We need a back-assist lifting exosuit for warehouse pickers, movers and farm hands: something worn over work clothes that takes part of the strain off the lower back. We sell through safety-equipment dealers, who fit it on site, so they must be able to swap worn or broken sections at the counter without tools. The hard bits also have to come off for washing. Plan on 4,000 a year. It has to leave us at under $350, or the dealers can't sell it.

In a full squat it should give at least 15 N m of help at the back, and it must never pull on the wearer with more than 350 N, whatever moment they pick to switch it on. People also drive, sit and climb in it. So they need to turn the help off and then bend right down against no more than 10 N. One gloved hand must do the switching, with 25 N at most. When it comes on it should catch within 10 mm of movement, and it must not let go suddenly while someone is bent over and loaded. Expect up to 15 lifts a minute, ten-hour shifts, sweat, and anything from 0 to 50 °C. Keep the whole suit under 1.7 kg, and no more than 40 mm deep between the shoulder blades, so it works in a forklift seat.

We're a cut-and-sew shop. We buy in our hard parts, there's money for a dozen moulds at most, and nobody here does electronics. Start with one middle size.

**Design reasoning**

**What the back asks for**

I take the hips and lower spine to bend 115° in a full squat, with the pulling line 80 mm behind them. The way over the seat then grows by 0.080 × 2.01 rad = 161 mm. For 15 N m the pull must reach 15 / 0.080 = 188 N, and the brief caps it at 350 N.

**Stored or supplied energy**

A motor would have to return about 15 J a lift. At 15 lifts a minute for ten hours, and half lost on the way, that is 75 Wh, or roughly 0.4 kg of battery before any motor, gearbox or controls. It strains the 1.7 kg and the $350, and nobody here could support it. Elastic members take the energy from the wearer's own bending and need no charging. Steel coil springs would do it too, but they would lie under the wearer in a forklift seat. I choose two flat rubber bands over the buttocks, each ending at a thigh sleeve.

Bands fixed to the harness would pull at every squat and every time the wearer sits. So they hang from a rope that runs freely until a clutch between the shoulder blades locks it.

**Sizing the bands between two limits**

Each band is natural rubber, 64 × 4 mm and 320 mm long, with 244 mm free between its sewn tabs. At 0.65 MPa at double length, the pair pulls 2 × 64 × 4 × 0.65 × (r − r⁻²) / 1.75, where r is the stretch ratio.

- Full squat, switched on standing: r = 1.66, 247 N, 20 N m.
- The same with rubber 10% soft: 222 N, 17.8 N m.
- Worst case, with rubber 10% stiff and switched on leaning back until the rope is fully in: 189 mm of stretch, 304 N.

At this thickness and at 20 °C, a band under about 55 mm would miss the help and one over about 73 mm would break the cap, so 64 mm sits between them. Every band is pulled and checked, because the rubber's scatter decides both ends. I rate the rope path at 320 N, 5% over the worst pull at 20 °C.

Stitches through stretching rubber would tear it. Each end is therefore vulcanised between two faces of a rubbered fabric tab, 38 mm deep. At 160 N a band, that bond sees 160 / (2 × 38 × 64) = 0.03 MPa. The stitching goes through the tab, where the rubber is held.

**A clutch thin enough to sit against**

Clamping the rope in a cam would wear its sheath, and the grip would change with sweat. I lock the spool with a toothed wheel instead. A drum with its turns side by side would be about 5 mm thicker. That would still pass the 40 mm, barely, but a slack turn could cross another. So the 2.5 mm rope winds on itself in a slot 2.7 mm wide, level with its exit. The depth is 22.5 mm of clutch, 3 mm of panel and 8 mm of foam: 33.5 mm on the axis. Under the clutch's nose, where panel and foam fall away, it grows to about 36 mm.

The outer turn lies at 30.9 mm radius, so 320 N makes 9.9 N m. The ratchet has 36 notches, one for every 5.4 mm of rope. With the load on a tooth's very tip, 299 N × 3.2 mm over a root of 3 × 2.8 mm gives about 245 MPa. Hardened 420 stainless yields above 1,200 MPa, so it carries that, and it stands sweat far better than plain steel. Ratchet and pawl are laser cut; the ratchet is then milled, and both are hardened and ground. At 4,000 a year this needs no press tool.

The spool is moulded in acetal and turns on an 8 mm post of 303 stainless, held at both ends. Even if rope and pawl pushed the same way, 2.1 N m on the slotted section would give about 50 MPa. A spiral spring inside the drum keeps the rope taut.

**No sudden release**

The loaded face of each notch is undercut, so the rope's pull traps the pawl. If the wearer switches off while bent, nothing happens until they rise and the rope goes slack. Then a 2.6 N spring pushes the pawl out.

Switching on, the cable draws the pawl in through another spring, at 9 N. If the pawl meets a tooth's tip the switch still latches, and the pawl drops in at the next notch. That spring, with the slider's lost motion, also absorbs 3 mm of error in the wire's length, so there is no adjuster to set.

**One gloved hand**

A slider on the left shoulder strap moves 12 mm down for on. The first 3 mm are lost motion and the rest pulls a 1.2 mm wire in a 4 mm conduit over the shoulder. Pinching two sprung prongs releases it, and a coil spring sends it up. Latched, the two springs load it with 9 + 6 = 15 N. A plain lever would be simpler, but a box or a seat belt could knock it off.

**Spreading the pull over the shoulders**

A cloth back would let the clutch tip and dig in. A perforated PA6 panel, 329 mm long and 3 mm thick, gives it a seat and lets air through. Six webbing loops hang the panel from the padded yoke, at 12.5, 37.5 and 62.5° each side of the spine. The outer two are turned 12° toward the shoulders, so they pull at 50.5°. Shared equally, each carries 320 / (2 × (0.98 + 0.79 + 0.64)) = 66 N.

The sleeves are shell, foam and a grip-rubber liner. Anchors to a belt keep them up when the bands are slack.

**Sewn here, moulded elsewhere**

Webbing is hot cut in straight lengths from standard rolls. Shells, flat foams, liners and bands are cut on steel rules. Buckles, carabiners, hooks and sliders are catalogue parts. Ten pieces need moulds: panel, back foam, clutch base and cover, spool, rope stopper, and four for the switch. Clutch base and cover are glass-filled nylon, because they hold the post and the pawl's pin.

**Order of assembly, and the dealer's counter**

The spring, rope and ratchet go on the spool first, then the reel goes on its post. The rope is led through eyelet and stopper and tied off, and the reel is wound up three turns, which the stopper holds while the cover closes. Four shoulder screws under the clutch drop into keyholes in the panel, and a 20° turn locks it behind a sprung tongue. A fingertip frees the tongue from the inside. The rope leaves straight below the mount's axis, so its pull puts almost no torque on that tongue.

The switch unclips and the cable keeper opens, so clutch, cable and switch come off together. Bands and sleeves part at wire-gate carabiners.

**Check against the brief**

- Help of 15 N m: met by calculation if switched on standing, and to be tested at 0 °C. It is 17.3 N m at 20 °C with the softest rubber and 5.4 mm lost before the pawl catches, and about 17.3 × 273 / 293 = 16.1 N m at 0 °C. Slip of the sleeves takes from that and is to be tested. Switched on already leaning, it is less: at 20 °C the softest rubber misses 15 N m beyond about 19° of lean, and the buyer must still be asked whether that will do.
- Pull under 350 N: 304 N at 20 °C. Stretched rubber pulls harder when warm, roughly with absolute temperature: 304 × 323 / 293 = 335 N at 50 °C, to be tested.
- Free bending under 10 N: to be tested. The spring gives 0.18 N m / 0.028 m = 6.4 N, and eyelet friction adds to it. A squat takes 161 mm of rope, and 293 mm is left from standing.
- Switching under 25 N: to be tested. The springs take 15 N, or about 18 N if the wire is 3 mm short; friction in the conduit and at the prongs comes on top.
- Catch within 10 mm: met in slow movement, 5.4 mm. In a fast bend the pawl may skip notches, which is to be tested.
- No release under load: not yet met at 50 °C, where the estimated 335 N exceeds the rope path's rating. The undercut keeps the pawl in; its wear is to be tested.
- Mass under 1.7 kg: met on an estimate of 1.43 kg, to be weighed.
- Depth of 40 mm: met, about 36 mm at the worst place, under the clutch's nose.
- Ten-hour shifts at 15 lifts a minute: nothing to charge; the life of bands, rope and reel at 9,000 lifts a shift is to be tested.
- Sweat: to be tested on the whole clutch, as hardened 420 can still pit in salt.
- 0 to 50 °C: to be tested, mainly the rubber's pull at both ends.
- Swaps without tools: met. Clutch, cable and switch change as one piece, the two bands as a pair, each sleeve alone, and the panel with its harness.
- Hard parts off for washing: missed in part. Clutch, cable and switch come off, but the panel is sewn in by its loops and is washed with the harness. The ladder locks, the sleeve and belt buckles and the three T-bars are sewn in too. Before release all of these must be made to come off by hand, which adds cost and needs a load test.
- A dozen moulds: met, ten.
- One middle size: met, with a belt that lets out to a 1,000 mm waist.
- $350: not costed. Passive bands, catalogue hardware and straight webbing serve it, but parts, moulds and sewing time must be priced at 4,000 a year before release.

Weak spots: the clutch is not watertight, so it must come off before washing. The 320 N rating stands only 5% above the worst pull at 20 °C, and the estimate for 50 °C exceeds it, so the band test cannot be skipped and the rope path needs a proof test above the rating. This one I can't leave so: before release the rating must rise to at least the 350 N cap, 10.8 N m at the spool, and the whole path from yoke to sleeves has to be worked out for that at 50 °C, with a margin against breaking. Thicker plastic may cost depth and mass. Neither this change nor the hard parts that come off by hand are in the model yet: it still has the 320 N rope path and the sewn-in panel, ladder locks, sleeve and belt buckles and T-bars. The grip of the sleeves on different trousers is unproven. A sudden slip would drop the help at once, so it must be tested at the 350 N cap, and the liner or the closure changed if it slips.

design.py (build123d, millimetres) builds the pieces and their assembly, and ends with product, the parts list, where each made piece names the folder of its shop programs. Its other words: bodies: what moves as one, the first standing still; joins: how the copies of a body hold; joints: a tree, each at 0 in the pose drawn; after: joints that move first; holds_by: the pair that keeps a setting, or hand, or load; lifted: off the floor for this move; stops: copies that meet at the end of a range; couples: gears, screws, belts and cables; springs: their two ends; cables: drawn only; order: each copy with the way it comes from, and how far; show: about six seconds of the product at work; stands: false if it is held, hung or bolted down; flexes: a piece that bends as the hinge; slings: cloth or cord fast to two bodies; in_place: wound, tied or threaded where it sits; limbs: a latch, tab or flap that bends as part of its piece; yearly: how many are made in a year; spec: the ratings, loads, sizes and flows of such a product; turn: leaves its place by turning. Part 1 of 3:

FILE: design.py
"""Passive back-assist exosuit: harness, rope clutch with its switch, two elastic bands and two thigh sleeves, as worn in a stoop.
The wearer faces +Y, and her right is +X."""
import cmath
from bisect import bisect
from functools import cache
from itertools import accumulate
from math import atan2, copysign, cos, degrees, radians, sin, sqrt, tan

from build123d import *


# ---------------------------------------------------------------- pose
CLUTCH_HEIGHT = 560.8  # of the clutch's seat over the lowest point of the sleeves
BACK_SLOPE = 24  # of the seat, from level
WAIST = (0, -150, -254)  # middle of the belt, from the seat
WAIST_SLOPE = 74
HIP_FOLD = 90  # along each anchor, to where it folds as the wearer bends
HIP_RANGE = [-100, 15]  # upright to full squat

# ---------------------------------------------------------------- back panel: plan sizes from the clutch's axis, +Y up the spine
PANEL_WALL, PANEL_EDGE = 3, 1.2  # the rim and the webbing slots are rounded on both faces
PANEL_FLAT = 40  # half width of the flat middle, and radius of the flat seat
PANEL_SIDE_R = 120  # the sides and the top fall away on this radius
PANEL_STRAIGHT = 45  # below the axis, to where it starts to follow the spine
PANEL_SPINE_R = 450
PANEL_TOP_R, PANEL_TOP_ANGLE = 85, 77
PANEL_FOOT, PANEL_FOOT_HALF = 244, 66
PANEL_FLANK = [(75, -2), (68, -40), (66, -80), (69, -120), (77, -156), (87, -190), (94, -214), (86, -235)]
PANEL_HEXES = [(37, -77, 19, 22), (38, -103, 19, 22), (39, -129, 19, 22), (42, -155, 14, 22), (58, -168, 17, 17), (54, -65, 6, 14), (54, -91, 6, 15),
               (55, -117, 8, 18), (58, -144, 12, 21), (42, -182, 10, 22), (57, -221, 14, 18), (77, -217, 13, 13), (72, -232, 14, 10), (57, -42, 5, 15),
               (63, -12, 4, 10), (13, -143, 10, 13), (8, -159, 11, 14), (23, -163, 9, 14), (20, -182, 15, 18), (11, -203, 16, 19), (33, -206, 16, 19),
               (22, -226, 16, 18), (41, -229, 10, 14)]  # x, y, width and length, on both sides
SPINE_HEXES = [(-140, 10, 13), (-181, 15, 18), (-226, 16, 18)]  # y, width and length
MESH_TOP, MESH_PITCH, MESH_ROWS, MESH_HEX = -64, (10.5, 12.5), 6, (7.5, 10)
SEAT_SLIT = (41, -54, 36)  # x, y and angle of the slit below the clutch
LOOP_ANGLES, LOOP_LEANS = (12.5, 37.5, 62.5), (0, 0, 12)  # of the three yoke loops on each side, from the spine, and how far each is turned toward the shoulder
LOOP_SLOT_R, LOOP_SLOT, VENT_R, VENT = 73.3, (27, 3.8), 65, (16, 2.6)
SIDE_BAR, SIDE_HEADING, SIDE_SLOT = (73, -186), 25, (29, 4.6)  # the rim that a side strap goes round
FOAM_THICK, FOAM_END, FOAM_TOP_R, FOAM_WINDOW = 8, -152, 69, ((49, -58), (58, -160))

# ---------------------------------------------------------------- clutch mount and latch
MOUNT_R, MOUNT_ANGLES, MOUNT_TURN = 40, (45, 135, 215, 325), 20  # uneven, so that the clutch goes on one way only
SHOULDER_D, SHOULDER_LONG, MOUNT_HEAD_D, MOUNT_HEAD_HIGH = 5, 4, 8, 2.2
INSERT_D, INSERT_LONG, INSERT_SUNK = 5, 4, 0.7
# The tongue is the release button: it lies flush with the panel's inner face, and a fingertip in the window beside it slides it aside.
# A turn toward off puts it in compression and presses it up against the clutch, so that it cannot bend out of its catch.
LATCH_END, LATCH_R, LATCH_WIDE, LATCH_LONG, LATCH_TOOTH, LATCH_TRAVEL, LATCH_GAP = 12, 35, 2.8, 31, 7, 2.8, 1.5
LATCH_ANCHOR, LATCH_WINDOW, LATCH_ROOF = 4, (18, 9), 1.1  # its rib beyond the root, the fingertip's window, and the skin that shuts its track off from the ratchet

# ---------------------------------------------------------------- clutch housing: +Y toward the nose, z from the panel's face
NOSE_TURN = 48  # from the spine toward the left shoulder
CLUTCH_R, CLUTCH_TOP, CLUTCH_WALL, CLUTCH_DRAFT = 51, 22.5, 2.5, 3
FOOT_HIGH, FLOOR = 1.5, 4
NOSE_AT, NOSE_R, NOSE_TOP = 66, 22, 21
BROW_R, BROW_FROM, BROW_TO = 57, -50, 62
EXIT_ANGLE, EXIT_Z = 270 - NOSE_TURN, 12
CASE_SCREWS = [(42, -43), (42, 132), (43.5, 243), (68, 80)]  # radius and angle
DRAFT = 1
UP = (Align.CENTER, Align.CENTER, Align.MIN)

# ---------------------------------------------------------------- inside the clutch
POST_D, POST_PLAY, SPIGOT_D, POST_FOOT, POST_TOP, POST_SLOT, POST_LEAD = 8, 0.05, 7, 0.3, 21.2, 1, 0.4
# The rotor spring hooks into a slot down one side of the post, which stays one section between base and cover, whichever way it is pressed in.
POST_SLOT_DEEP, POST_SLOT_END, POST_SLOT_R = 3.5, 11, 8  # the slot is full depth down to this height, and runs out on this radius above the shoulder
POST_BOSS, SEAT_LEAD = 18, 0.4  # underside of the cover's boss round the post, and the chamfer of the seats in the cover
SHIM, SHIM_D, BUSH_D, BUSH_FLANGE_D, BUSH_FLANGE = 0.5, 14, 10, 15, 1
RATCHET_Z, RATCHET_THICK, TEETH, TIP_R, ROOT_R, ROOT_FILLET = 5.5, 3, 36, 33, 29.8, 0.8
# In degrees of the wheel. The undercut face traps the pawl while the rope pulls; the steep back keeps the rotor spring from winding in rope that was let out on purpose.
UNDERCUT, ROOT_LAND, BACK_LEAN = 0.5, 4.6, 1.2
# The rope winds on itself in a slot one rope wide, level with the eyelet, as in a recoil starter: no turn is drawn sideways, and none can cross another.
DRUM_R, DRUM_WALL, FLANGE_R, FLANGE_RIM, ROPE_SLOT, SLOT_DRAFT, PAWL_RELIEF = 24.5, 2.2, 33, 1.8, 2.7, 1, 0.6
BARREL_R, BARREL_WALL, HUB, POCKET_HIGH = 14, 1.5, (6.5, 8.5), 6.8
SPOOL_BOSS_R, SPOOL_SCREWS, SPOOL_PEGS, SPOOL_RIB_AT, KNOT_ANGLE, SPOOL_TURN = 19, (90, 215, 325), (145, 275), 35, 180, -171
BOSS_WIDE, PEG_D, PEG_LONG, SPOOL_RIB = 5.6, 4, 2.6, 2.4
SPIRAL_THICK, SPIRAL_WIDE, SPIRAL_START, SPIRAL_PITCH, SPIRAL_TURNS, SPIRAL_TAB = 0.35, 6, 4.5, 0.65, 14, 3.5
ROPE_D, ROPE_TURNS, DEAD_TURNS, ROPE_CLIMB, KNOT_D, STOP_KNOT_D = 2.5, 2.44, 1, 60, 7.5, 6.5  # each turn climbs onto the one before over so many degrees
ROPE_OUT, ROPE_UPRIGHT = 58, 28  # out of the eyelet as drawn, and when she stands
GUARD_R, GUARD_WALL, GUARD_LOW, GUARD_GAP = FLANGE_R + 0.6, 1.2, 9.3, (200, 17)  # the cover's ring that keeps slack rope in the slot; angle and width of its opening
PEG_HOLE, RATCHET_SCREW_HOLE, RATCHET_SINK = PEG_D + 0.1, 3.2, 6
PAWL_AT, PAWL_PIN, PAWL_PIN_LONG, PAWL_BORE, PAWL_PLAY, PAWL_HOOK_HOLE, PAWL_SWING = (38.5, 70), 4, 18, 4.06, 0.4, 1.6, 15
PAWL_NOSE = [(34.6, 74), (34, 59), (33.8, 44.5), (30.7, 43.4), (30.7, 40.1), (35.5, 40.9), (40, 50), (44, 68)]  # radius and angle from the spool's axis, when engaged
PAWL_TAIL, PAWL_TAIL_END, RETURN_X, RETURN_SEAT = (40.5, 46), -11.5, -8, 58
WIRE_Z, WIRE_D, CONDUIT_D, NIPPLE_D, NIPPLE_LONG = 7, 1.2, 4, 5.6, 7
HOOK_REACH, EYE_TANG = 1.6, (2, 3)  # from an edge to the hole for the pull spring's hook; thickness and length of the cable eye's flat end
EYE_GAP, HOOK_SEATS = 27.5, (1.6, 1.1)  # from the pawl's tail to the cable eye when on, and how far in each of them a hook bears
# On, the pull spring draws the pawl in with 9 N and the return spring pushes it out with 2.6 N, at levers of 13 and 21.
# Off, the pull spring is closed, the wire is slack by nearly LOST_MOTION, and the return spring holds the pawl on its stop with 1 N. So the wire may be 3 short or long.
PULL_SPRING = {"wire": 0.7, "outer": 5, "active_coils": 24, "free_length": 24.7, "fitted_length": EYE_GAP + sum(HOOK_SEATS), "ends": "hooks", "initial_tension": 3}
RETURN_SPRING = {"wire": 0.4, "outer": 5, "active_coils": 9, "free_length": 22, "fitted_length": RETURN_SEAT - PAWL_TAIL[1], "ends": "closed"}
# The pull spring swings aside with the pawl's tail: the insert's boss under it has a flat above the floor, and the cable eye's channel begins behind the return spring's seat.
HOOK_FOOT, FOOT_FLAT, CHANNEL_SPAN = 1, (3.3, 140), (RETURN_SEAT + 1, 82.5)  # which foot, and the flat's distance and angle from its insert
EYELET_D, EYELET_FLANGE_D, EYELET_BORE, EYELET_NECK, EYELET_LIP, EYELET_MOUTH = 7.5, 9.5, 3.5, 3.2, 1.5, 1
EYELET_FLARE = (10, 41)  # radius and angle of its trumpet, on which the rope turns up to 39 degrees toward the drum
FERRULE_D, FERRULE_NECK_D, FERRULE_NECK, FERRULE_SOCKET = 5.6, 3.6, 3, 9

# ---------------------------------------------------------------- switch: +Y toward the cable, z from its underside
STROKE, LOST_MOTION = 12, 3  # the slider takes up the second before it pulls the wire
SWITCH_END, SWITCH_MOUTH, SWITCH_STOP, SWITCH_TOP = -38, 3.2, 27.1, 34.1
SWITCH_HALF, WING_HALF, WING_FROM, SWITCH_PLATE, SWITCH_ROOM, SWITCH_HIGH = 17.5, 21.5, -13.8, 2, 8, 10
FOOT_HALF, WAIST_HALF, FINGER_NOTCH = 15, 11, (-35, -31, -15.5)  # base and housing are both cut back for a gloved finger of 25, and the buttons stand proud of the foot
PRONG_X, PRONG_THICK, BARB_Y, PRONG_TIP, BARB_X, PINCH = 15.5, 1.9, -13.8, -24, 17.3, 7.5  # the last in degrees
# Barbs and catches are square to the pull, as in a buckle: the springs cannot cam a prong inward, and one barb holds when the other's button is pressed alone.
CATCH_LAND, BUTTON_LONG = 2, 7
OVERTRAVEL, PINCH_STOP, SHUT_DRAFT, NIPPLE_SIZE = 0.7, 8.6, 3, (3, 4)
SLIDER_HEAD, SLIDER_HIGH, SLIDER_PLAY, STEM_HALF, STEM_END, STEM_SEAT = (SWITCH_MOUTH + OVERTRAVEL, 15), 12, 0.2, 4.8, -16, -10
GUIDE_PLAY, GUIDE_WALL, SLIDER_EAR, PILOT_RIB = 0.15, 1.6, (2, 5), (1.4, 20, 2)  # the head and its ears run between rails of the base, the stem in the housing
SWITCH_SCREWS = [(x, y) for half, y in ((18.8, 0.7), (9.5, -34)) for x in (half, -half)]
SWITCH_WIRE_Z = (SWITCH_PLATE + SWITCH_ROOM) / 2
SLIDER_SPRING = {"wire": 0.5, "outer": 5, "active_coils": 20, "free_length": 46, "fitted_length": STEM_SEAT - SWITCH_END - SWITCH_PLATE, "ends": "closed"}
CLIP_THICK, CLIP_BAR, CLIP_HALF, CLIP_END, SWITCH_LIFT = 1.5, 8, 7, -25, 3.5

# ---------------------------------------------------------------- soft goods. A way is a list of (run, bend, radius, skew, veer)
WEB, HEAVY_WEB = 1, 1.5
LAP = 1.5  # a sewn eye overlaps by so many widths
BINDING_WIDE, BINDING_THICK, BINDING_PROUD = 6, 0.7, 0.3  # the padded pieces are cut to their finished edge, and a tape is folded round it and stitched down
YOKE_START = (112, -23.5, 19)  # y, z and slope of the yoke's middle behind the neck
SHOULDER_STEPS = [(36, 17, 45, -14), (44,), (12, 34, 32, 2, 73), (52, 35, 45, -7, 4), (8, 62, 45, 6, -13), (10, 15, 75, 12, -10), (92, 12, 40, -56, -11),
                  (28, 23, 41, -41, -35), (23, 70, 40, -29, -30), (46, 0, 0, 0, 9)]
YOKE_LOOPS = [(16.4 - 41.3j, 78), (45.7 - 54.3j, 55), (68 - 78.4j, 43)]  # each loop's turn in the strap's flat pattern, and its heading
YOKE_GAP, YOKE_LAP = 21, 38  # from that turn to the yoke's edge; both legs run on under the shell, and are box stitched to it
YOKE_NECK = [22j, 50 + 21j, 72 + 22j]
YOKE_STITCHES = ((102, 20), (110, 22))  # radius and last angle of the two rows of stitches across the loops, about the yoke's centre
YOKE_CENTRE = 4 - 113j
YOKE_SEAM = [-19j, 22 - 20j, 58 - 36j, 84 - 64j, 92 - 86j, 102 - 84j, 130 - 46j]
SHOULDER_INNER = [(150, 30), (337, 29), (420, 26), (500, 24), (545, 22), (568, 19), (573, 7)]
SHOULDER_OUTER = [(150, -33), (337, -34), (420, -25), (500, -22), (545, -21), (568, -19), (573, -7)]
LINING, SHOULDER_FOAM, SHOULDER_SHELL = 3, 4, 1
# The right strap has a row of loops for the T-bar, tacked along one straight tape; the left has five loops across it for the G-hook.
ROW_WIDE, ROW_ASIDE, ROW_ENDS, CHEST_LOOP, ROW_TACKS = 15, 15, ((264, 18), (394, 17)), 346, (5, 31, 5)  # the first tack along the tape, their pitch and number
HOOK_LOOPS, HOOK_LOOP_LONG, HOOK_LOOP_EYE, HOOK_LOOP_TACKS = [(276, 29), (310, 28), (346, 28), (382, 28), (408, 25)], 21, 1.2, (12, 17)  # along and aside of each eye
CONDUIT_WAY = [(188, 3, 9, -2, -13), (226, 3, 17, 3, -2), (262, -8, 14, 5, 7)]  # along, aside, lift, veer and dip of its arch over the shoulder, 45 in radius at least
KEEPER_AT, SWITCH_AT, SWITCH_ASIDE, SWITCH_LOOPS = 152, 313.5, -15.2, (300, 326)
KEEPER_FOOT, KEEPER_RISE, HOOK_AND_LOOP = 11, 5.5, 1.5
LOCK_BACK, LOCK_BARS, LOCK_LAP, LOCK_TACKS, END_STITCH = 8, 13, 30, (15, 24, 33), 492
SIDE_WIDE, SIDE_STEPS, SIDE_TAIL, SIDE_KEEPER_AT, SIDE_LAP = 25, [(60, 42, 39, -21), (19, 21, 61, -11), (57,)], [(48.4, -21, 63, 11), (24,)], 100, 58
NARROW_WIDE, CHEST_NECK, ANCHOR_NECK = 20, 14, 14  # chest strap and anchors, and how far their sliders lie from the hooks
CHEST_LAP, CHEST_TAIL, SPARE_FOLDS, SPARE_FLAT, SPARE_PITCH = 24, 33, 13, 19, 1.05  # the chest strap lets out to about 612; its spare length is wrapped up flat
ANCHOR_WEB, ANCHOR_TAIL, ANCHOR_FOLDS = 400, 30, 5  # both anchors are cut this long, and let out to about 376; the spare is wrapped up likewise
HOOK_THICK, HOOK_BAR, HOOK_EYE, HOOK_NECK, HOOK_HEAD = 2, 18.5, 1.9, 9, 4
T_BAR_LONG, T_BAR_PLAY = 51, 1.4  # it is longer than a loop is open between its tacks, and goes through it end first; its head bears on the row, and its plate stands off it
G_HOOK_BAR, G_HOOK_PRONG, G_HOOK_THROAT, G_HOOK_MOUTH = 19, 4, 4, 1.5  # the loop is worked in through the mouth, and then lies between the arm and the lip

JUNCTION_AT, JUNCTION_SLOPE = (-146, -4), 13  # y and z of the top loop's bar
BAND_WIDE, BAND_THICK, TAB_LONG, BAND_LOOP_WIDE, BAND_START, BAND_SPLAY = 64, 4, 38, 32, (28, 12), 17
# A band is cut BAND_SLACK long from gum latex sheet of 35 Shore A, and is drawn stretched. Each is pulled to twice its length, and kept if it then gives BAND_MODULUS.
BAND_SLACK, BAND_SHORE, BAND_MODULUS, BAND_SCATTER = 320, 35, 0.65, 0.1  # MPa at 100% strain, and the share by which it may stray
HIP_LEVER, SQUAT_ANGLE = 80, 115  # of the bands about the hips and lower spine, and their bend in a full squat
# A tab is nylon duck, rubbered inside and vulcanised to both faces of its band. That bond bears the pull, at 0.03 MPa, and keeps the rubber from stretching
# at the needle holes, which begin over three thicknesses inside the tab's mouth
TAB_STITCH_AT, BAND_LOOP_LONG, TOP_LOOP_LONG, TOP_LOOP_TACKS = 15, 58, 67, (12, 16)  # the box's middle from the band's end
BOX_STITCH, BUCKLE_STITCH = (20, 28), (26, 40)
CARABINER_ROD, CARABINER_HALF, TOP_CARABINER_HALF, CARABINER_LONG, CARABINER_APEX, BAND_EYE, BAND_BAR = 6, 20, 23, 17, 21, 3.25, 20
STOPPER_D, STOPPER_LONG, STOPPER_EDGE = 11, 10, 0.8

SLEEVE_STEPS = [(58, 11, 30), (32, 33, 90, 0, 2), (9, 43, 65, 0, 9), (42, 42, 45), (9, 42, 55, 0, 8), (9, 44, 100, 0, 3), (9, 30, 85, 0, 2), (40, 0, 0, 0, 5)]
SLEEVE_SEAT, SEAT_LAP = (227, -51), 22  # where the band's loop is sewn on, and how far from its end
SLEEVE_TOP = [(-6, -35), (-4, -48), (40, -51), (100, -56), (137, -67), (160, -85), (190, -92), (227, -84), (264, -92), (294, -85), (320, -66), (380, -52),
              (435, -46), (470, -32), (509, -30)]
SLEEVE_HEM = [(-6, 32), (-4, 44), (68, 45), (125, 44), (152, 40), (176, 2), (227, -4), (278, 2), (302, 40), (330, 45), (435, 44), (470, 32), (509, 30)]
GRIP, SLEEVE_PAD, SLEEVE_SHELL = 1.5, 3, 2
PATCH_WIDE, PATCH_ENDS = 38, ((88, 16), (334, 16))
PATCH_ROOM = 2  # from the elastic's selvedge to the end of the sleeve's binding
SLEEVE_ROW_ENDS, ANCHOR_LOOP, SLEEVE_TACKS = ((14, -37), (150, -51)), (80, -42), (16, 48, 94, 140)  # the tacks along the tape
BUCKLE_WEB, BUCKLE_AT, BUCKLE_TILT, BUCKLE_BARS = 50, (70, 2), -9, 44
BUCKLE_STRAP_AT, BUCKLE_STRAP_STEPS = (473, 0, 0), [(65, 45, 51, -13), (12, 72, 29, 7), (14,)]
BUCKLE_TAIL = 80  # the free end, by which the sleeve is pulled tight or let out
SIDE_SEAM, FRONT_STITCHES, FRONT_TACKS, SEAT_STITCHES = 110, (395, 468), [(427, -12), (460, -12)], [(172, -82), (192, -45), (227, -16), (262, -45), (282, -82)]
CORD_CLIPS, CORD_D, CORD_CLIP_HIGH = [(78, -25, 4.5), (116, -31, 0.1)], 2, 3.6
CORD_START = (34, -31, 7)
BELT_WIDE, BELT_R, BELT_BACK, BELT_SIDE, BELT_BUCKLE_HALF, HOOK_DROP, HOOK_AHEAD = 25, 90, 128, 30, 27, 24, 2
BELT_SPARE, BELT_KEEPER_AT = 155, 130  # it lets out to a waist of 1000, the largest of this size

# Each leg as it stands: the band's way, the turn at each bar of its carabiner, the sleeve loop's fold and slant, and the anchor's swing and way.
LEGS = {
    1: {"band": [(81, 13, 235, -13), (15, 5, 220, 2), (16, 20, 245, -7), (7, 21, 110, -8), (16, 47, 60, 7), (46,)],
        "turns": (-6, -6), "loop": [(28, 10, 14, -35), (46,)], "slant": 24,
        "swing": -113, "anchor": [(23, 102, 11, 27), (28, 113, 12, -25), (6, -17, 11, -10), (57,)]},
    -1: {"band": [(46, 21, 60, 8), (40, 5, 320, -40), (76, 9, 280, 40), (16, 23, 60, 29), (26, 34, 60, -3), (46,)],
        "turns": (1, 1), "loop": [(28, 15, 14, 34), (46,)], "slant": 24,
        "swing": -34, "anchor": [(20, 67, 11, -15), (10, 65, 11, 7), (43, -111, 11, -41), (62,)]},
}
RIGHT, LEFT = 1, -1


def bands_pull(stretch, modulus=BAND_MODULUS):
    """Newtons of both bands; only the length between the tabs stretches."""
    ratio = 1 + stretch / (BAND_SLACK - 2 * TAB_LONG)
    return 2 * BAND_WIDE * BAND_THICK * modulus * (ratio - ratio ** -2) / (2 - 2 ** -2)


# Switched on standing, the locked rope gives nothing: the bands take all 161 of a full squat and pull 247 N, 20 N m of help.
# The most that they can pull is 304 N, with the stiffest rubber, switched on leaning back until the stopper meets the eyelet. The rating lies 5% over that.
ROPE_LOAD = round(1.05 * bands_pull(HIP_LEVER * radians(SQUAT_ANGLE) + ROPE_UPRIGHT, BAND_MODULUS * (1 + BAND_SCATTER)), -1)


# ---------------------------------------------------------------- a flat pattern, and the way it is laid

class Way:
    """The surface on which a strap lies, with +Z away from the wearer. At each step the spine veers, runs flat, then bends toward the wearer
    (away, if negative) about a line that is skew to it. behind: steps that lead backward from the origin. Points of the flat are complex numbers."""

    def __init__(self, steps, behind=((0,),)):
        behind = [(*step, 0, 0, 0)[:4] for step in behind]
        lead = [(run, *fold) for (run, *_), (_, *fold) in zip(behind[:0:-1], behind[-2::-1])] + [(behind[0][0],)]
        self.start = -sum(run + radius * radians(abs(bend)) / cos(radians(skew)) for run, bend, radius, skew in behind)
        self.folds, self.spine, self.frames = [], [], [Location()]
        point, heading, self.end = complex(self.start), 1 + 0j, self.start
        for step in lead + list(steps):
            run, bend, radius, skew, veer = (*step, 0, 0, 0, 0)[:5]
            heading *= cmath.rect(1, radians(veer))
            self.spine.append((self.end, point, heading, len(self.folds)))
            arc = radius * radians(abs(bend))
            if bend:
                self.folds.append((point + run * heading, heading * cmath.rect(1, radians(skew)), arc, copysign(radius, bend)))
                self.frames.append(self.frames[-1] * self.curl(self.folds[-1], arc))
            point += (run + arc / cos(radians(skew))) * heading
            self.end += run + arc / cos(radians(skew))
        home = self.frames[len(lead) - 1].inverse()
        self.frames = [home * frame for frame in self.frames]

    @staticmethod
    def curl(fold, arc):
        """What the first arc millimetres of a fold do to the flat beyond them."""
        point, across, _, radius = fold
        line = Pos(point.real, point.imag) * Rot(0, 0, degrees(cmath.phase(across)))
        return line * Pos(0, 0, -radius) * Rot(0, degrees(arc / radius), 0) * Pos(-arc, 0, radius) * line.inverse()

    def leg(self, along):
        return [leg for leg in self.spine if leg[0] <= max(along, self.start)][-1]

    def flat(self, along, aside=0):
        start, point, heading, _ = self.leg(along)
        return point + (along - start + 1j * aside) * heading

    def zone(self, point):
        """How many folds lie behind a point of the flat, and how far it is into the next."""
        near = max(min(self.spine, key=lambda leg: abs(point - leg[1]))[3] - 2, 0)
        for count, (start, across, arc, _) in list(enumerate(self.folds))[near:]:
            if (into := ((point - start) / across).real) < arc - 1e-6:
                return count, into * (into > 1e-6)
        return len(self.folds), 0

    def frame(self, count, into):
        return self.frames[count] * self.curl(self.folds[count], into) if into else self.frames[count]

    def on(self, point, heading, lift=0):
        return self.frame(*self.zone(point)) * Pos(point.real, point.imag, lift) * Rot(0, 0, heading)

    def at(self, along, aside=0, lift=0):
        return self.on(self.flat(along, aside), degrees(cmath.phase(self.leg(along)[2])), lift)

    def edge(self, rows, lead=()):
        """A cut edge through the flat points lead and on through (along, aside) rows, mitred where the spine veers, with its corners eased."""
        points = [*lead, self.flat(*rows[0])]
        for (s0, v0), (s1, v1) in zip(rows, rows[1:]):
            for (_, _, before, _), (s, corner, after, _) in zip(self.spine, self.spine[1:]):
                if s0 + 10 < s < s1 - 10 and before != after:
                    points.append(corner + 2j * (v0 + (v1 - v0) * (s - s0) / (s1 - s0)) / (before + after).conjugate())
            points.append(self.flat(s1, v1))
        for _ in range(4 * (len(points) > 2)):
            points = [points[0], *(a + (b - a) * f for a, b in zip(points, points[1:]) for f in (0.25, 0.75)), points[-1]]
        return points


class Cloth:
    """One cut piece on a way: its left and right edges, its thickness, and its height over the way."""

    stations, heading = 24, 1

    def __init__(self, way, left, right, thick, lift=0):
        self.way, self.edges, self.thick, self.lift = way, (left, right), thick, lift

    def crossing(self, count, into):
        """Where a line of a fold meets the two edges."""
        start, across = self.way.folds[count][:2]
        found = []
        for edge in self.edges:
            depth = [((point - start) / across).real - into for point in edge]
            cuts = [k for k in range(len(edge) - 1) if depth[k] < 0 <= depth[k + 1]] or [0, len(edge) - 2]
            k = min(cuts, key=lambda k: abs(edge[k] - start))
            found.append(edge[k] + (edge[k + 1] - edge[k]) * depth[k] / (depth[k] - depth[k + 1]))
        return found

    def spaced(self, edge, start, end):
        """Evenly spaced points of an edge, from one point on it to another."""
        run = [0, *accumulate(abs(b - a) for a, b in zip(edge, edge[1:]))]
        low, high = (min((abs(p - a) + abs(b - p) - abs(b - a), r + abs(p - a)) for a, b, r in zip(edge, edge[1:], run))[1] for p in (start, end))
        marks = [(bisect(run, s := low + (high - low) * k / self.stations) - 1, s) for k in range(1, self.stations)]
        return [start, *(edge[k] + (edge[k + 1] - edge[k]) * (s - run[k]) / (run[k + 1] - run[k]) for k, s in marks), end]

    def patches(self):
        """The piece, flat by flat and fold by fold: each a list of (folds behind, depth into the next, left point, right point)."""
        (first, begin), (last, end) = (self.way.zone((self.edges[0][k] + self.edges[1][k]) / 2) for k in (0, -1))
        behind, found = [edge[0] for edge in self.edges], []
        for count in range(first, last + 1):
            folded = count < last or end > 0
            if count > first or not begin:
                ahead = self.crossing(count, 0) if folded else [edge[-1] for edge in self.edges]
                found.append([(count, 0, *pair) for pair in zip(*map(self.spaced, self.edges, behind, ahead))])
            if folded:
                low, high = begin * (count == first), end if count == last else self.way.folds[count][2]
                depths = [low + (high - low) * k / self.stations for k in range(self.stations + 1)]
                found.append([(count, into, *self.crossing(count, into)) for into in depths])
                behind = found[-1][-1][2:]
        return found

    def solid(self):
        faces, ends = [], []
        for patch in self.patches():
            frames = [self.way.frame(*row[:2]) for row in patch]
            rails = [[(frame * Pos(row[side].real, row[side].imag, self.lift + up)).position for frame, row in zip(frames, patch)]
                     for side, up in ((2, 0), (3, 0), (3, self.thick), (2, self.thick))]
            curves = [Edge.make_spline(rail, parameters=list(range(len(rail)))) for rail in rails]
            corners = [[rail[k] for rail in rails] for k in (0, -1)]
            faces += [Face.make_surface_from_curves(curves[k - 1], curves[k]) for k in ((0, 1, 2, 3) if patch[-1][1] else (0, 2))]
            if not patch[-1][1]:
                faces += [Face(Wire([curves[k], curves[k + 1], *(Edge.make_line(*end[k:k + 2]) for end in corners)])) for k in (0, 2)]
            ends += corners
        return Solid(Shell([*faces, *(Face(Wire.make_polygon(ends[k])) for k in (0, -1))])).fix()


class Tape(Cloth):
    """A length of webbing from the roll: unrolled about the middle of its thickness it is a true rectangle, whatever folds it takes.
    It begins at a point of the flat, and run is its heading and its cut length. Both ends lie between folds."""

    stations = 10

    def __init__(self, way, start, run, width, thick, lift):
        self.way, self.thick, self.lift, self.start, self.width, self.length, self.heading = way, thick, lift, start, width, abs(run), run / abs(run)
        self.edges = tuple(self.thread(side * width / 2, self.length) for side in (1, -1))

    def thread(self, aside, length):
        """The corners that one warp thread makes in the way's flat, where each fold is longer or shorter than the webbing that goes round it."""
        points = [self.start + 1j * aside * self.heading]
        for start, across, arc, radius in self.way.folds[self.way.zone(self.start)[0]:]:
            square, growth = (self.heading / across).real, 1 + (self.lift + self.thick / 2) / radius
            for run, heading in ((((start - points[-1]) / across).real / square, self.heading), (arc * growth / square, self.heading - across * square * (1 - 1 / growth))):
                if length <= run:
                    return [*points, points[-1] + length * heading]
                points.append(points[-1] + run * heading)
                length -= run
        return [*points, points[-1] + length * self.heading]

    def top(self, length):
        """The place on top of the webbing, so far from its start."""
        return self.way.on(self.thread(0, length)[-1], degrees(cmath.phase(self.heading)), self.lift + self.thick)


def grown(folds, lift):
    """What these folds add to a way's flat at a height over it."""
    return sum(across * arc * lift / radius for _, across, arc, radius in folds) + 0j


def tape(way, width, thick=WEB):
    """Webbing along the whole of a straight way."""
    behind = [fold for fold in way.folds if fold[0].real < -1e-6]
    return Tape(way, way.start + 1j * grown(behind, thick / 2).imag, way.end - way.start + grown(way.folds, thick / 2).real, width, thick, 0)


def tape_on(way, ends, width, lift):
    """Webbing that is laid straight over a curved piece, between two (along, aside) of its way."""
    start, end = (way.flat(*place) for place in ends)
    return Tape(way, start, end - start + grown(way.folds[way.zone(start)[0]:way.zone(end)[0]], lift + WEB / 2), width, WEB, lift)


def eye(radius, neck, tail, thick=WEB, up=False, run=0):
    """Steps that take webbing round a bar and lay its tail against itself: beneath it, or on top if up."""
    slope, turn, sign = radians(35), 2 * thick, -1 if up else 1
    ramp = (2 * radius - 0.02 - (2 * turn + thick) * (1 - cos(slope))) / sin(slope)
    inner, outer = (turn + thick, turn) if up else (turn, turn + thick)
    return [(run, 180 * sign, radius + thick * up), (neck, 35 * sign, inner), (ramp, -35 * sign, outer), (tail,)]


def snug_eye(tail, up=False, skew=0):
    """An eye that is stitched shut close behind a carabiner's bar. With a skew its two legs part in a V."""
    sign, slope = -1 if up else 1, radians(60)
    ramp = (BAND_EYE * (1 + cos(slope)) - 0.02 - 3 * WEB * (1 - cos(slope))) / sin(slope)
    return [(0, 240 * sign, BAND_EYE + WEB * up, skew), (ramp / cos(radians(skew)), -60 * sign, (3 - up) * WEB, skew), (tail,)]


def lapped(closing, fold, lap, up=False, thick=WEB, wide=0):
    """The steps of an eye whose tail, lap long, lies against the strap and follows it into its nearest fold: (flat before it, bend, radius, skew)."""
    flat, bend, radius, skew = (*fold, 0)[:4]
    turn = Way([(0, *closing[0][1:]), *closing[1:-1], (0,)])
    flat, radius = flat + turn.at(turn.end).position.X, radius + (2 * thick + 0.02 if up else -0.02)
    angle = min(degrees((lap - flat - 2 - wide / 2 * tan(radians(abs(skew)))) * cos(radians(skew)) / radius), bend)
    return [*closing[:-1], (flat, -angle, radius, -skew), (lap - flat - radius * radians(angle) / cos(radians(skew)),)]


def wrapped(folds, first, flat, up=False):
    """Steps that wrap a spare tail up flat on its strap, from the outside in."""
    radii = [(2 - up) * WEB + k * SPARE_PITCH / 2 for k in reversed(range(folds))]
    return [*((flat if k else first, 180 if up else -180, radius) for k, radius in enumerate(radii)), (flat,)]


def wrap_high(folds):
    """Of such a wrap together with its strap."""
    return 5 * WEB + (folds - 1) * SPARE_PITCH + 0.1


def keeper(wide, high, long=ROW_WIDE):
    """An elastic ring round a stack of webbing, with its seam on top."""
    return tape(Way([*((run, 90, 1.05) for run in (wide / 2 - 0.3, high - 2.1, wide - 0.4, high - 2.1)), (wide / 2 - 0.3,)]), long)


def hump(run, top, lift, rise, step=0):
    """Steps that lift webbing off the piece that it lies on for a length top and set it down a step higher, and the length of that piece which they and run cover."""
    slope, foot, crown = radians(30), lift + 3 * WEB, 2 * WEB
    rising, falling = ((high - (foot + crown) * (1 - cos(slope))) / sin(slope) for high in (rise, rise - step))
    return [(run, -30, foot), (rising, 30, crown), (top, 30, crown), (falling, -30, foot)], run + top + 2 * (foot + crown) * sin(slope) + (rising + falling) * cos(slope)


def with_loop(steps, index, along, lift):
    """A way with one loop of a row standing open at along, on the flat of step index."""
    run, bend, radius, skew, veer = (*steps[index], 0, 0, 0, 0)[:5]
    loop = HOOK_NECK - 2, lift, HOOK_THICK + 0.15
    raised, covered = hump(along - Way(steps[:index]).end - hump(0, *loop)[1] / 2, *loop)
    return Way([*steps[:index], (*raised[0], 0, veer), *raised[1:], (run - covered, bend, radius, skew), *steps[index + 1:]])


def bridge(width, top, rise, foot, step=0):
    """Webbing that is fast at both ends, and the shift that centres its arch on the origin."""
    steps, covered = hump(foot, top, 0, rise, step)[0], hump(foot, top, 0, rise)[1]
    return tape(Way([*steps, (foot,)]), width), Pos(-(covered + foot) / 2)


def binding(way, edge, thick, both_halves=False, low=0):
    """Tape folded round a cut edge, which runs through the flat with the piece on its right. What it takes in begins low over the way."""
    run = [0, *accumulate(abs(b - a) for a, b in zip(edge, edge[1:]))]
    count = round(run[-1] / 3)
    marks = [(min(bisect(run, s := run[-1] * k / count), len(edge) - 1) - 1, s) for k in range(count + 1)]
    points = [edge[k] + (edge[k + 1] - edge[k]) * (s - run[k]) / (run[k + 1] - run[k]) for k, s in marks]
    if both_halves:
        points = [-point.conjugate() for point in points[:0:-1]] + points if points[0].real == 0 else points + [-point.conjugate() for point in points[-2::-1]]
    near = lambda k: points[min(max(k, 0), len(points) - 1)]
    chords = [sum(near(k + n) - near(k - n) for n in range(1, 7)) for k in range(len(points))]
    sunk, out = BINDING_THICK - BINDING_PROUD, -BINDING_THICK
    half = [(0, sunk), (BINDING_WIDE, sunk), (BINDING_WIDE, -BINDING_PROUD), (out / 2, -BINDING_PROUD), (out, min(2 * sunk, thick / 3))]
    mitres = [min(k + 1, len(points) - k, 4) / 4 for k in range(len(points))]  # both ends are mitred
    rails = []
    for inward, lift in half + [(inward, thick - lift) for inward, lift in half[::-1]]:
        flat = [point - 1j * min(inward, inward * mitre) * chord / abs(chord) for point, chord, mitre in zip(points, chords, mitres)]
        turned_over = [both_halves and point.real < 0 for point in flat]
        places = [way.on(-point.conjugate() if over else point, 0, low + lift).position for point, over in zip(flat, turned_over)]
        rails.append([Vector(-place.X if over else place.X, place.Y, place.Z) for place, over in zip(places, turned_over)])
    curves = [Edge.make_spline(rail, parameters=list(range(len(rail)))) for rail in rails]
    ends = [Face.make_surface_from_curves(*(Edge.make_line(rails[a][k], rails[b][k]) for a, b in quad)) for k in (0, -1)
            for quad in (((0, 1), (3, 2)), ((0, 3), (9, 6)), ((3, 4), (6, 5)), ((9, 8), (6, 7)))]
    return Solid(Shell([*(Face.make_surface_from_curves(curves[k - 1], curves[k]) for k in range(len(curves))), *ends])).fix()


def handed(place, side):
    """A place on a right-hand piece, or the same place on its mirror image."""
    flip = lambda v: (v.X, v.Y * side, v.Z)
    return Plane(flip(place.position), flip(place.x_axis.direction), flip(place.z_axis.direction)).location


def polar(radius, angle):
    return radius * cos(radians(angle)), radius * sin(radians(angle))


def level(z):
    return Plane.XY.offset(z)


def on_panel(x, y):
    """The panel's face over a plan point of its lower right half."""
    drop = PANEL_SIDE_R - sqrt(PANEL_SIDE_R ** 2 - (x - PANEL_FLAT) ** 2)
    reach, down = PANEL_SPINE_R - drop, -y - PANEL_STRAIGHT
    return (Pos(0, -PANEL_STRAIGHT, -PANEL_SPINE_R) * Rot(degrees(atan2(down, sqrt(reach ** 2 - down ** 2))), 0, 0) * Pos(x, 0, reach)
            * Rot(0, degrees(atan2(x - PANEL_FLAT, PANEL_SIDE_R - drop)), 0))


# ---------------------------------------------------------------- the cut pieces
SHOULDER_FACE = LINING + SHOULDER_FOAM + SHOULDER_SHELL
SHOULDER_WAY = Way(SHOULDER_STEPS)
SHOULDER_EDGES = SHOULDER_WAY.edge(SHOULDER_INNER, YOKE_NECK), SHOULDER_WAY.edge(SHOULDER_OUTER, YOKE_SEAM)
STRAP_LINING = Cloth(SHOULDER_WAY, *SHOULDER_EDGES, LINING)
STRAP_FOAM = Cloth(SHOULDER_WAY, *SHOULDER_EDGES, SHOULDER_FOAM, LINING)
STRAP_SHELL = Cloth(SHOULDER_WAY, *SHOULDER_EDGES, SHOULDER_SHELL, LINING + SHOULDER_FOAM)
STRAP_ROW = tape_on(with_loop(SHOULDER_STEPS, 6, CHEST_LOOP, SHOULDER_FACE), ROW_ENDS, ROW_WIDE, SHOULDER_FACE)
HOOK_LOOP = tape(Way([(HOOK_LOOP_LONG,)], eye(HOOK_LOOP_EYE, G_HOOK_PRONG - 0.5, HOOK_LOOP_LONG - 8.5, up=True)), ROW_WIDE)
YOKE_LOOP = tape(Way([(YOKE_GAP + YOKE_LAP,)], eye(2.5, 10, YOKE_GAP + YOKE_LAP - 19)), SIDE_WIDE)
LOCK_TAB = tape(Way([(LOCK_LAP + 10,)], eye(2, 2, LOCK_LAP, up=True)), SIDE_WIDE)
SIDE_STRAP = tape(Way([*SIDE_STEPS[:-1], *eye(2, 1.5, 0, up=True, run=SIDE_STEPS[-1][0])[:-1], *SIDE_TAIL], lapped(eye(3, 35, 0), SIDE_STEPS[0], SIDE_LAP)), SIDE_WIDE)
KEEPER = keeper(SIDE_WIDE + 0.6, 3 * WEB + 0.4)
CABLE_KEEPER, CABLE_KEEPER_SHIFT = bridge(NARROW_WIDE, 6, KEEPER_RISE, KEEPER_FOOT, HOOK_AND_LOOP)
SWITCH_LOOP, SWITCH_LOOP_SHIFT = bridge(ROW_WIDE, 14, 2.1, 5)

BANDS = {side: tape(Way(leg["band"]), BAND_WIDE, BAND_THICK) for side, leg in LEGS.items()}
BAND_TAB = tape(Way([(TAB_LONG, 180, BAND_THICK / 2), (TAB_LONG,)]), BAND_WIDE + 2)
BAND_LOOP = tape(Way([(BAND_LOOP_LONG,)], snug_eye(BAND_LOOP_LONG - 8)), BAND_LOOP_WIDE)  # doubled: both legs are sewn to the tab
TOP_LOOP = tape(Way([(TOP_LOOP_LONG,)], snug_eye(TOP_LOOP_LONG - 8, skew=BAND_SPLAY)), BAND_LOOP_WIDE)  # folded in a V: each leg runs down the middle of one band's tab
SLEEVE_LOOPS = {side: tape(Way(leg["loop"], lapped(snug_eye(0, up=True), leg["loop"][0], 2 * BAND_LOOP_WIDE, up=True)), BAND_LOOP_WIDE) for side, leg in LEGS.items()}

SLEEVE_FACE = GRIP + SLEEVE_PAD + SLEEVE_SHELL
SLEEVE_WAY = Way(SLEEVE_STEPS)
SLEEVE_GRIP = Cloth(SLEEVE_WAY, SLEEVE_WAY.edge(SLEEVE_HEM), SLEEVE_WAY.edge(SLEEVE_TOP), GRIP)
SLEEVE_FOAM = Cloth(SLEEVE_WAY, *SLEEVE_GRIP.edges, SLEEVE_PAD, GRIP)
SLEEVE_BODY = Cloth(SLEEVE_WAY, *SLEEVE_GRIP.edges, SLEEVE_SHELL, GRIP + SLEEVE_PAD)
SLEEVE_PATCH = tape_on(SLEEVE_WAY, PATCH_ENDS, PATCH_WIDE, GRIP + SLEEVE_PAD - WEB / 2)
SLEEVE_ROW = tape_on(with_loop(SLEEVE_STEPS, 1, ANCHOR_LOOP[0], SLEEVE_FACE), SLEEVE_ROW_ENDS, ROW_WIDE, SLEEVE_FACE)
ROW_SLANT = degrees(cmath.phase(SLEEVE_ROW.heading / SLEEVE_WAY.leg(ANCHOR_LOOP[0])[2]))
BUCKLE_TAB = tape(Way([(46,)], eye(2, 2, 36, HEAVY_WEB, up=True)), BUCKLE_WEB, HEAVY_WEB)
BUCKLE_STRAP = tape(Way([*BUCKLE_STRAP_STEPS[:-1], *lapped(eye(2, 2, 0, HEAVY_WEB, True, BUCKLE_STRAP_STEPS[-1][0]), (*BUCKLE_STRAP_STEPS[-1], *BUCKLE_STRAP_STEPS[-2][1:]), BUCKLE_TAIL, True, HEAVY_WEB)]), BUCKLE_WEB, HEAVY_WEB)
ANCHORS, ANCHOR_WRAPS, ANCHOR_ASIDE = {}, {}, {}
for side, leg in LEGS.items():
    turned_back = [*leg["anchor"][:-1], *eye(HOOK_EYE, ANCHOR_NECK, 0, up=True, run=leg["anchor"][-1][0])[:-1]]
    sewn_eye = lapped(eye(HOOK_EYE, 2, 0, up=True), leg["anchor"][0], LAP * NARROW_WIDE, True, wide=NARROW_WIDE)
    wrap_flat = (ANCHOR_WEB - tape(Way([*turned_back, *wrapped(ANCHOR_FOLDS, ANCHOR_TAIL, 0, True)], sewn_eye), NARROW_WIDE).length) / ANCHOR_FOLDS
    ANCHORS[side] = tape(Way([*turned_back, *wrapped(ANCHOR_FOLDS, ANCHOR_TAIL, wrap_flat, True)], sewn_eye), NARROW_WIDE)
    ANCHOR_WRAPS[side] = Way(turned_back).end + ANCHOR_TAIL - wrap_flat / 2
    ANCHOR_ASIDE[side] = -grown(Way(leg["anchor"]).folds, WEB / 2).imag  # by which its skew folds set it off
ANCHOR_KEEPER = keeper(NARROW_WIDE, wrap_high(ANCHOR_FOLDS), 12)
BELT_FRONT = BELT_BACK / 2 - BELT_BUCKLE_HALF
BELT_STEPS = [(run, 90, BELT_R) for run in (BELT_FRONT, BELT_SIDE, BELT_BACK, BELT_SIDE)]
BELT = tape(Way([*BELT_STEPS, *lapped(eye(2, 2, 0, HEAVY_WEB, True, BELT_FRONT), BELT_STEPS[0], BELT_SPARE, True, HEAVY_WEB)],
                lapped(eye(2, 2, 0, HEAVY_WEB, True), BELT_STEPS[0], LAP * BELT_WIDE, True, HEAVY_WEB)), BELT_WIDE, HEAVY_WEB)
BELT_KEEPER = keeper(BELT_WIDE, 2 * HEAVY_WEB + 0.4)

YOKE = Pos(0, *YOKE_START[:2]) * Rot(-YOKE_START[2], 0, 0)
SIDE_EYE = on_panel(*SIDE_BAR) * Rot(0, 0, SIDE_HEADING) * Pos(-16, 0, 1.1)
CHEST_EYE = YOKE * SHOULDER_WAY.at(CHEST_LOOP, ROW_ASIDE, SHOULDER_FACE)
HOOK_EYE_X = (YOKE * SHOULDER_WAY.at(*HOOK_LOOPS[2], SHOULDER_FACE)).position.X
CHEST_FROM = HOOK_BAR - CHEST_EYE.position.X
CHEST_SPAN = HOOK_EYE_X - G_HOOK_BAR - CHEST_FROM
CHEST_STRAP = tape(Way([*eye(HOOK_EYE, CHEST_NECK, 0, run=CHEST_SPAN)[:-1], *wrapped(SPARE_FOLDS, CHEST_TAIL, SPARE_FLAT)], eye(HOOK_EYE, 2, CHEST_LAP)), NARROW_WIDE)
SPARE_AT = Way(eye(HOOK_EYE, CHEST_NECK, CHEST_TAIL - SPARE_FLAT / 2, run=CHEST_SPAN)).end
CHEST_KEEPER = keeper(NARROW_WIDE, wrap_high(SPARE_FOLDS))


@cache
def laid(cloth, side=RIGHT):
    with BuildPart() as piece:
        add(cloth.solid())
        if side == LEFT:
            mirror(about=Plane.XZ, mode=Mode.REPLACE)
    return piece.part


@cache
def both_shoulders(cloth):
    """One layer of the yoke with its two straps, which is cut in one piece."""
    with BuildPart() as layer:
        add(cloth.solid())
        mirror(about=Plane.YZ)
    return layer.part


def make_strap_shell():
    return both_shoulders(STRAP_SHELL)


def make_strap_foam():
    return both_shoulders(STRAP_FOAM)


def make_strap_lining():
    return both_shoulders(STRAP_LINING)


def make_right_strap_loop_row():
    return laid(STRAP_ROW)


def make_hook_loop():
    return laid(HOOK_LOOP)


def make_right_side_strap():
    return laid(SIDE_STRAP)


def make_left_side_strap():
    return laid(SIDE_STRAP, LEFT)


def make_yoke_loop():
    return laid(YOKE_LOOP)


def make_lock_tab():
    return laid(LOCK_TAB)


def make_webbing_keeper():
    return laid(KEEPER)


def make_cable_keeper():
    return laid(CABLE_KEEPER)


def make_switch_loop():
    return laid(SWITCH_LOOP)


def make_chest_strap():
    return laid(CHEST_STRAP)


def make_chest_keeper():
    return laid(CHEST_KEEPER)


def make_right_band():
    return laid(BANDS[RIGHT])


def make_left_band():
    return laid(BANDS[LEFT])


def make_band_tab():
    return laid(BAND_TAB)


def make_band_loop():
    return laid(BAND_LOOP)


def make_top_loop():
    return laid(TOP_LOOP)

def make_right_sleeve_loop():
    return laid(SLEEVE_LOOPS[RIGHT])


def make_left_sleeve_loop():
    return laid(SLEEVE_LOOPS[LEFT])


def make_right_sleeve_shell():
    return laid(SLEEVE_BODY)


def make_left_sleeve_shell():
    return laid(SLEEVE_BODY, LEFT)


def make_right_sleeve_pad():
    return laid(SLEEVE_FOAM)


def make_left_sleeve_pad():
    return laid(SLEEVE_FOAM, LEFT)


def make_right_grip_liner():
    return laid(SLEEVE_GRIP)


def make_left_grip_liner():
    return laid(SLEEVE_GRIP, LEFT)


def make_right_sleeve_elastic():
    return laid(SLEEVE_PATCH)


def make_left_sleeve_elastic():
    return laid(SLEEVE_PATCH, LEFT)


def make_right_sleeve_loop_row():
    return laid(SLEEVE_ROW)


def make_left_sleeve_loop_row():
    return laid(SLEEVE_ROW, LEFT)


def make_right_buckle_strap():
    return laid(BUCKLE_STRAP)


def make_left_buckle_strap():
    return laid(BUCKLE_STRAP, LEFT)


def make_buckle_tab():
    return laid(BUCKLE_TAB)


def make_right_anchor():
    return laid(ANCHORS[RIGHT])


def make_left_anchor():
    return laid(ANCHORS[LEFT])


def make_anchor_keeper():
    return laid(ANCHOR_KEEPER)


def make_belt():
    return laid(BELT)


def make_belt_keeper():
    return laid(BELT_KEEPER)


# ---------------------------------------------------------------- back panel
LATCH_ROOT = LATCH_END - LATCH_LONG


@cache
def panel_sheet(top, bottom):
    """All that lies between two depths under the panel's face: a half dome, a straight part, and the curve of the spine."""
    lean = 42
    with BuildSketch(Plane.XZ) as half:
        with BuildLine():
            rims = []
            for depth in (top, bottom):
                Line((0, -depth), (PANEL_FLAT, -depth))
                rims.append(CenterArc((PANEL_FLAT, -PANEL_SIDE_R), PANEL_SIDE_R - depth, 90, -lean) @ 1)
            Line(*rims)
            Line((0, -top), (0, -bottom))
        make_face()
    whole = half.sketch + half.sketch.mirror(Plane.YZ)
    lower = Pos(0, -PANEL_STRAIGHT) * whole
    with BuildPart() as sheet:
        revolve(half.sketch, Axis.Z, 180)
        extrude(whole, PANEL_STRAIGHT, dir=(0, -1, 0))
        revolve(lower, Axis((0, -PANEL_STRAIGHT, -PANEL_SPINE_R), (1, 0, 0)), 32)
    return sheet.part


def panel_outline():
    corner = polar(PANEL_TOP_R, 90 - PANEL_TOP_ANGLE)
    with BuildSketch() as outline:
        with BuildLine():
            Spline(corner, *PANEL_FLANK, (PANEL_FOOT_HALF, -PANEL_FOOT), tangents=((-0.5, -1), (-1, 0)))
            mirror(about=Plane.YZ)
            ThreePointArc(corner, (0, PANEL_TOP_R), (-corner[0], corner[1]))
            Line((PANEL_FOOT_HALF, -PANEL_FOOT), (-PANEL_FOOT_HALF, -PANEL_FOOT))
        make_face()
        fillet(outline.vertices().group_by(Axis.Y)[-1], 4)
    return outline.sketch


def hexagon(x, y, width, length):
    shoulder = length / 2 - width / 2 * tan(radians(30))
    with BuildSketch() as hole:
        Polygon(*[(x + u * width / 2, y + v) for u, v in ((0, -length / 2), (1, -shoulder), (1, shoulder), (0, length / 2), (-1, shoulder), (-1, -shoulder))], align=None)
        fillet(hole.vertices(), min(width, length) / 7)
    return hole.sketch


def keyways(width):
    """The arcs that the four mounting screws sweep."""
    with BuildSketch() as arcs:
        for angle in MOUNT_ANGLES:
            SlotArc(Edge.make_circle(MOUNT_R, start_angle=angle - MOUNT_TURN, end_angle=angle), width)
    return arcs.sketch


@cache
def webbing_slots():
    side_slot, along = (SIDE_EYE * Pos(-2, 0, -3)).position, SIDE_EYE.y_axis.direction
    with BuildSketch() as slots:
        for angle, lean in zip(LOOP_ANGLES, LOOP_LEANS):
            with Locations(polar(LOOP_SLOT_R, 90 - angle)):
                RectangleRounded(*LOOP_SLOT, 1, rotation=lean - angle)
        with Locations((side_slot.X, side_slot.Y)):
            RectangleRounded(*SIDE_SLOT, 1, rotation=degrees(atan2(along.Y, along.X)))
        mirror(about=Plane.YZ)
    return slots.sketch


@cache
def panel_holes():
    hexes = [(side * x, *rest) for x, *rest in PANEL_HEXES for side in (1, -1)] + [(0, *row) for row in SPINE_HEXES]
    hexes += [(column * MESH_PITCH[0], MESH_TOP - (row + abs(column) / 2) * MESH_PITCH[1] + 3, *MESH_HEX) for column in (-1, 0, 1) for row in range(MESH_ROWS)]
    hexes = [hexagon(*row) for row in hexes]
    with BuildSketch() as holes:
        for angle in LOOP_ANGLES:
            with Locations(polar(VENT_R, 90 - angle)):
                RectangleRounded(*VENT, 1, rotation=-angle)
        with Locations(SEAT_SLIT[:2]):
            SlotOverall(20, 4, rotation=SEAT_SLIT[2])
        mirror(about=Plane.YZ)
        add(hexes)
        add(keyways(SHOULDER_D + 0.3))
        with Locations([polar(MOUNT_R, angle - MOUNT_TURN) for angle in MOUNT_ANGLES]):
            Circle(MOUNT_HEAD_D / 2 + 0.3)
        low, high, tip = -LATCH_R - LATCH_GAP, LATCH_WIDE + LATCH_GAP - LATCH_R, LATCH_END + LATCH_GAP  # the slot that frees the latch tongue, and the fingertip's window
        Polygon((LATCH_ROOT, low), (tip, low), (tip, high + LATCH_TRAVEL), (LATCH_ROOT, high), align=None)
        with Locations((LATCH_END, -LATCH_R - 0.5)):
            RectangleRounded(*LATCH_WINDOW, 3, align=(Align.MAX, Align.MAX))
        with Locations((LATCH_ROOT, -LATCH_R)):
            Rectangle(LATCH_END - LATCH_ROOT, LATCH_WIDE, align=Align.MIN, mode=Mode.SUBTRACT)
    return holes.sketch


def through(plan):
    """A plan of the panel, drawn out along the clutch's axis."""
    return extrude(Pos(0, 0, 10) * plan, 120, dir=(0, 0, -1))


def latch_rib(z):
    with BuildSketch(level(z)) as rib:
        with Locations((LATCH_END, -LATCH_R)):
            Rectangle(LATCH_END - LATCH_ROOT + LATCH_ANCHOR, LATCH_WIDE, align=(Align.MAX, Align.MIN))
    return rib.sketch


@cache
def latch_tooth():
    """What stands on the tongue: a rib that bears on the clutch's underside, and the tooth."""
    rib = latch_rib(0)
    with BuildPart() as tooth:
        extrude(rib, FLOOR - 0.2, dir=(0, 0, 1), taper=0.6)
        with BuildSketch(level(FOOT_HIGH - 0.2)):
            with Locations((LATCH_END - LATCH_TOOTH, -LATCH_R)):
                Rectangle(2 * LATCH_LONG, 3 * LATCH_WIDE, align=(Align.MAX, Align.CENTER))
        extrude(amount=FLOOR, taper=-DRAFT, mode=Mode.SUBTRACT)
    return tooth.part


@cache
def make_back_panel():
    plan, holes, sheet, latch = through(panel_outline() - webbing_slots()), through(panel_holes()), panel_sheet(0, PANEL_WALL), latch_tooth()
    with BuildPart() as panel:
        add(plan)
        add(sheet, mode=Mode.INTERSECT)
        walls, faces = ([face for face in panel.faces() if (abs(face.normal_at().Z) < 0.1) == upright] for upright in (True, False))
        fillet(set(ShapeList(walls).edges()) & set(ShapeList(faces).edges()), PANEL_EDGE)
        add(holes, mode=Mode.SUBTRACT)
        add(latch)
    return panel.part


@cache
def foam_plan():
    (x0, y0), (x1, y1) = FOAM_WINDOW
    with BuildSketch() as plan:
        with Locations((0, FOAM_END)):
            Rectangle(200, 12 - FOAM_END, align=(Align.CENTER, Align.MIN))
        Circle(FOAM_TOP_R)
        add(panel_outline(), mode=Mode.INTERSECT)
        Polygon((x0, y0), (-x0, y0), (-x1, y1), (x1, y1), align=None, mode=Mode.SUBTRACT)
        add(keyways(MOUNT_HEAD_D + 3), mode=Mode.SUBTRACT)
        with Locations((0, -LATCH_R)):  # leaves the release button free, and joins the two lower keyways
            RectangleRounded(2 * MOUNT_R - 16, 20, 6, mode=Mode.SUBTRACT)
    return plan.sketch


@cache
def make_back_foam():
    plan, sheet = through(foam_plan()), panel_sheet(PANEL_WALL, PANEL_WALL + FOAM_THICK)
    with BuildPart() as foam:
        add(plan)
        add(sheet, mode=Mode.INTERSECT)
    return foam.part


# ---------------------------------------------------------------- clutch
CEILING = CLUTCH_TOP - CLUTCH_WALL
SPOOL_Z = RATCHET_Z + RATCHET_THICK
ROPE_Z, ROPE_PITCH = EXIT_Z - SPOOL_Z, ROPE_D + 0.05
SLOT_FLARE = (FLANGE_R - DRUM_R) * tan(radians(SLOT_DRAFT))
SLOT_TOP = ROPE_Z + ROPE_SLOT / 2 + SLOT_FLARE
ROPE_RADII = [DRUM_R + (turn + 0.5) * ROPE_PITCH for turn in range(3)]  # 2.74 turns are on when the stopper meets the eyelet, and the third lies 0.85 inside the flanges
ROPE_R = ROPE_RADII[-1]
ROPE_RANGE = [-ROPE_OUT, round(sum(radians(360) * ROPE_RADII[turn] * min(ROPE_TURNS - turn, 1) for turn in range(DEAD_TURNS, 3)))]  # from the stopper at the eyelet to the last turn on the drum
PAWL_XY = polar(*PAWL_AT)
CHANNEL = NIPPLE_D / 2 + 0.2
NIPPLE_Y = PAWL_TAIL[1] + EYE_GAP
FEET = [polar(MOUNT_R, angle - NOSE_TURN) for angle in MOUNT_ANGLES]
# where the rope and the cable pass the wall: angle, outer radius of the wall, height, diameter of the seat, width of the notch
PORTS = [(EXIT_ANGLE, CLUTCH_R, EXIT_Z, EYELET_D + 0.1, 11), (90, NOSE_AT + NOSE_R, WIRE_Z, FERRULE_NECK_D + 0.1, 7)]


def nose_outline(inset):
    hub, tip = CLUTCH_R - 1 - inset, NOSE_R - inset
    lean = (hub - tip) / NOSE_AT
    x, y = sqrt(1 - lean ** 2), lean
    with BuildSketch() as outline:
        with BuildLine():
            Polyline((-tip * x, NOSE_AT + tip * y), (-hub * x, hub * y), (hub * x, hub * y), (tip * x, NOSE_AT + tip * y))
            ThreePointArc((tip * x, NOSE_AT + tip * y), (0, NOSE_AT + tip), (-tip * x, NOSE_AT + tip * y))
        make_face()
    return outline.sketch


@cache
def cover_body(inset):
    """The cover as a solid: disc, nose and brow. With an inset it is the room inside."""
    nose, start = Pos(0, 0, FLOOR) * nose_outline(inset), BROW_FROM + inset
    with BuildPart() as snout:
        extrude(nose, NOSE_TOP - FLOOR - inset, dir=(0, 0, 1), taper=CLUTCH_DRAFT)
        fillet(snout.edges().group_by(Axis.Z)[-1], 1 if inset else 2)
    with BuildPart() as brow:
        with BuildSketch(Plane.XZ.rotated((0, 0, start - 3))):
            with BuildLine():
                Polyline((44 - inset, NOSE_TOP + 0.5 - inset), (35, NOSE_TOP + 0.5 - inset), (35, FLOOR), (BROW_R - inset, FLOOR), (BROW_R - inset - 0.3, 9))
                TangentArc((BROW_R - inset - 0.3, 9), (44 - inset, NOSE_TOP + 0.5 - inset), tangent=(-0.3, 9 - FLOOR))
            make_face()
        revolve(axis=Axis.Z, revolution_arc=BROW_TO - start)
        split(bisect_by=Plane((0, 0, FLOOR), (1, 0, 0), (0, 1, -0.06)).rotated((0, 0, start)))
    with BuildPart() as body:
        with BuildSketch(level(FLOOR)):
            Circle(CLUTCH_R - inset)
        extrude(amount=CLUTCH_TOP - FLOOR - inset, taper=CLUTCH_DRAFT)
        fillet(body.edges().group_by(Axis.Z)[-1], 1)
        add([snout.part, brow.part])
    return body.part


@cache
def cover_notches():
    """The notches in the cover's wall that hold the rope eyelet and the cable ferrule."""
    with BuildPart() as notches:
        for angle, radius, z, seat, wide in PORTS:
            with BuildSketch(Plane(polar(radius - 5, angle), polar(1, angle + 90), polar(1, angle))):
                top = wide / 2 - (z - FLOOR) * tan(radians(CLUTCH_DRAFT))
                Polygon((-wide / 2, FLOOR), (wide / 2, FLOOR), (top, z), (-top, z), align=None)
                with Locations((0, z)):
                    Circle(seat / 2)
            extrude(amount=7)
    return notches.part
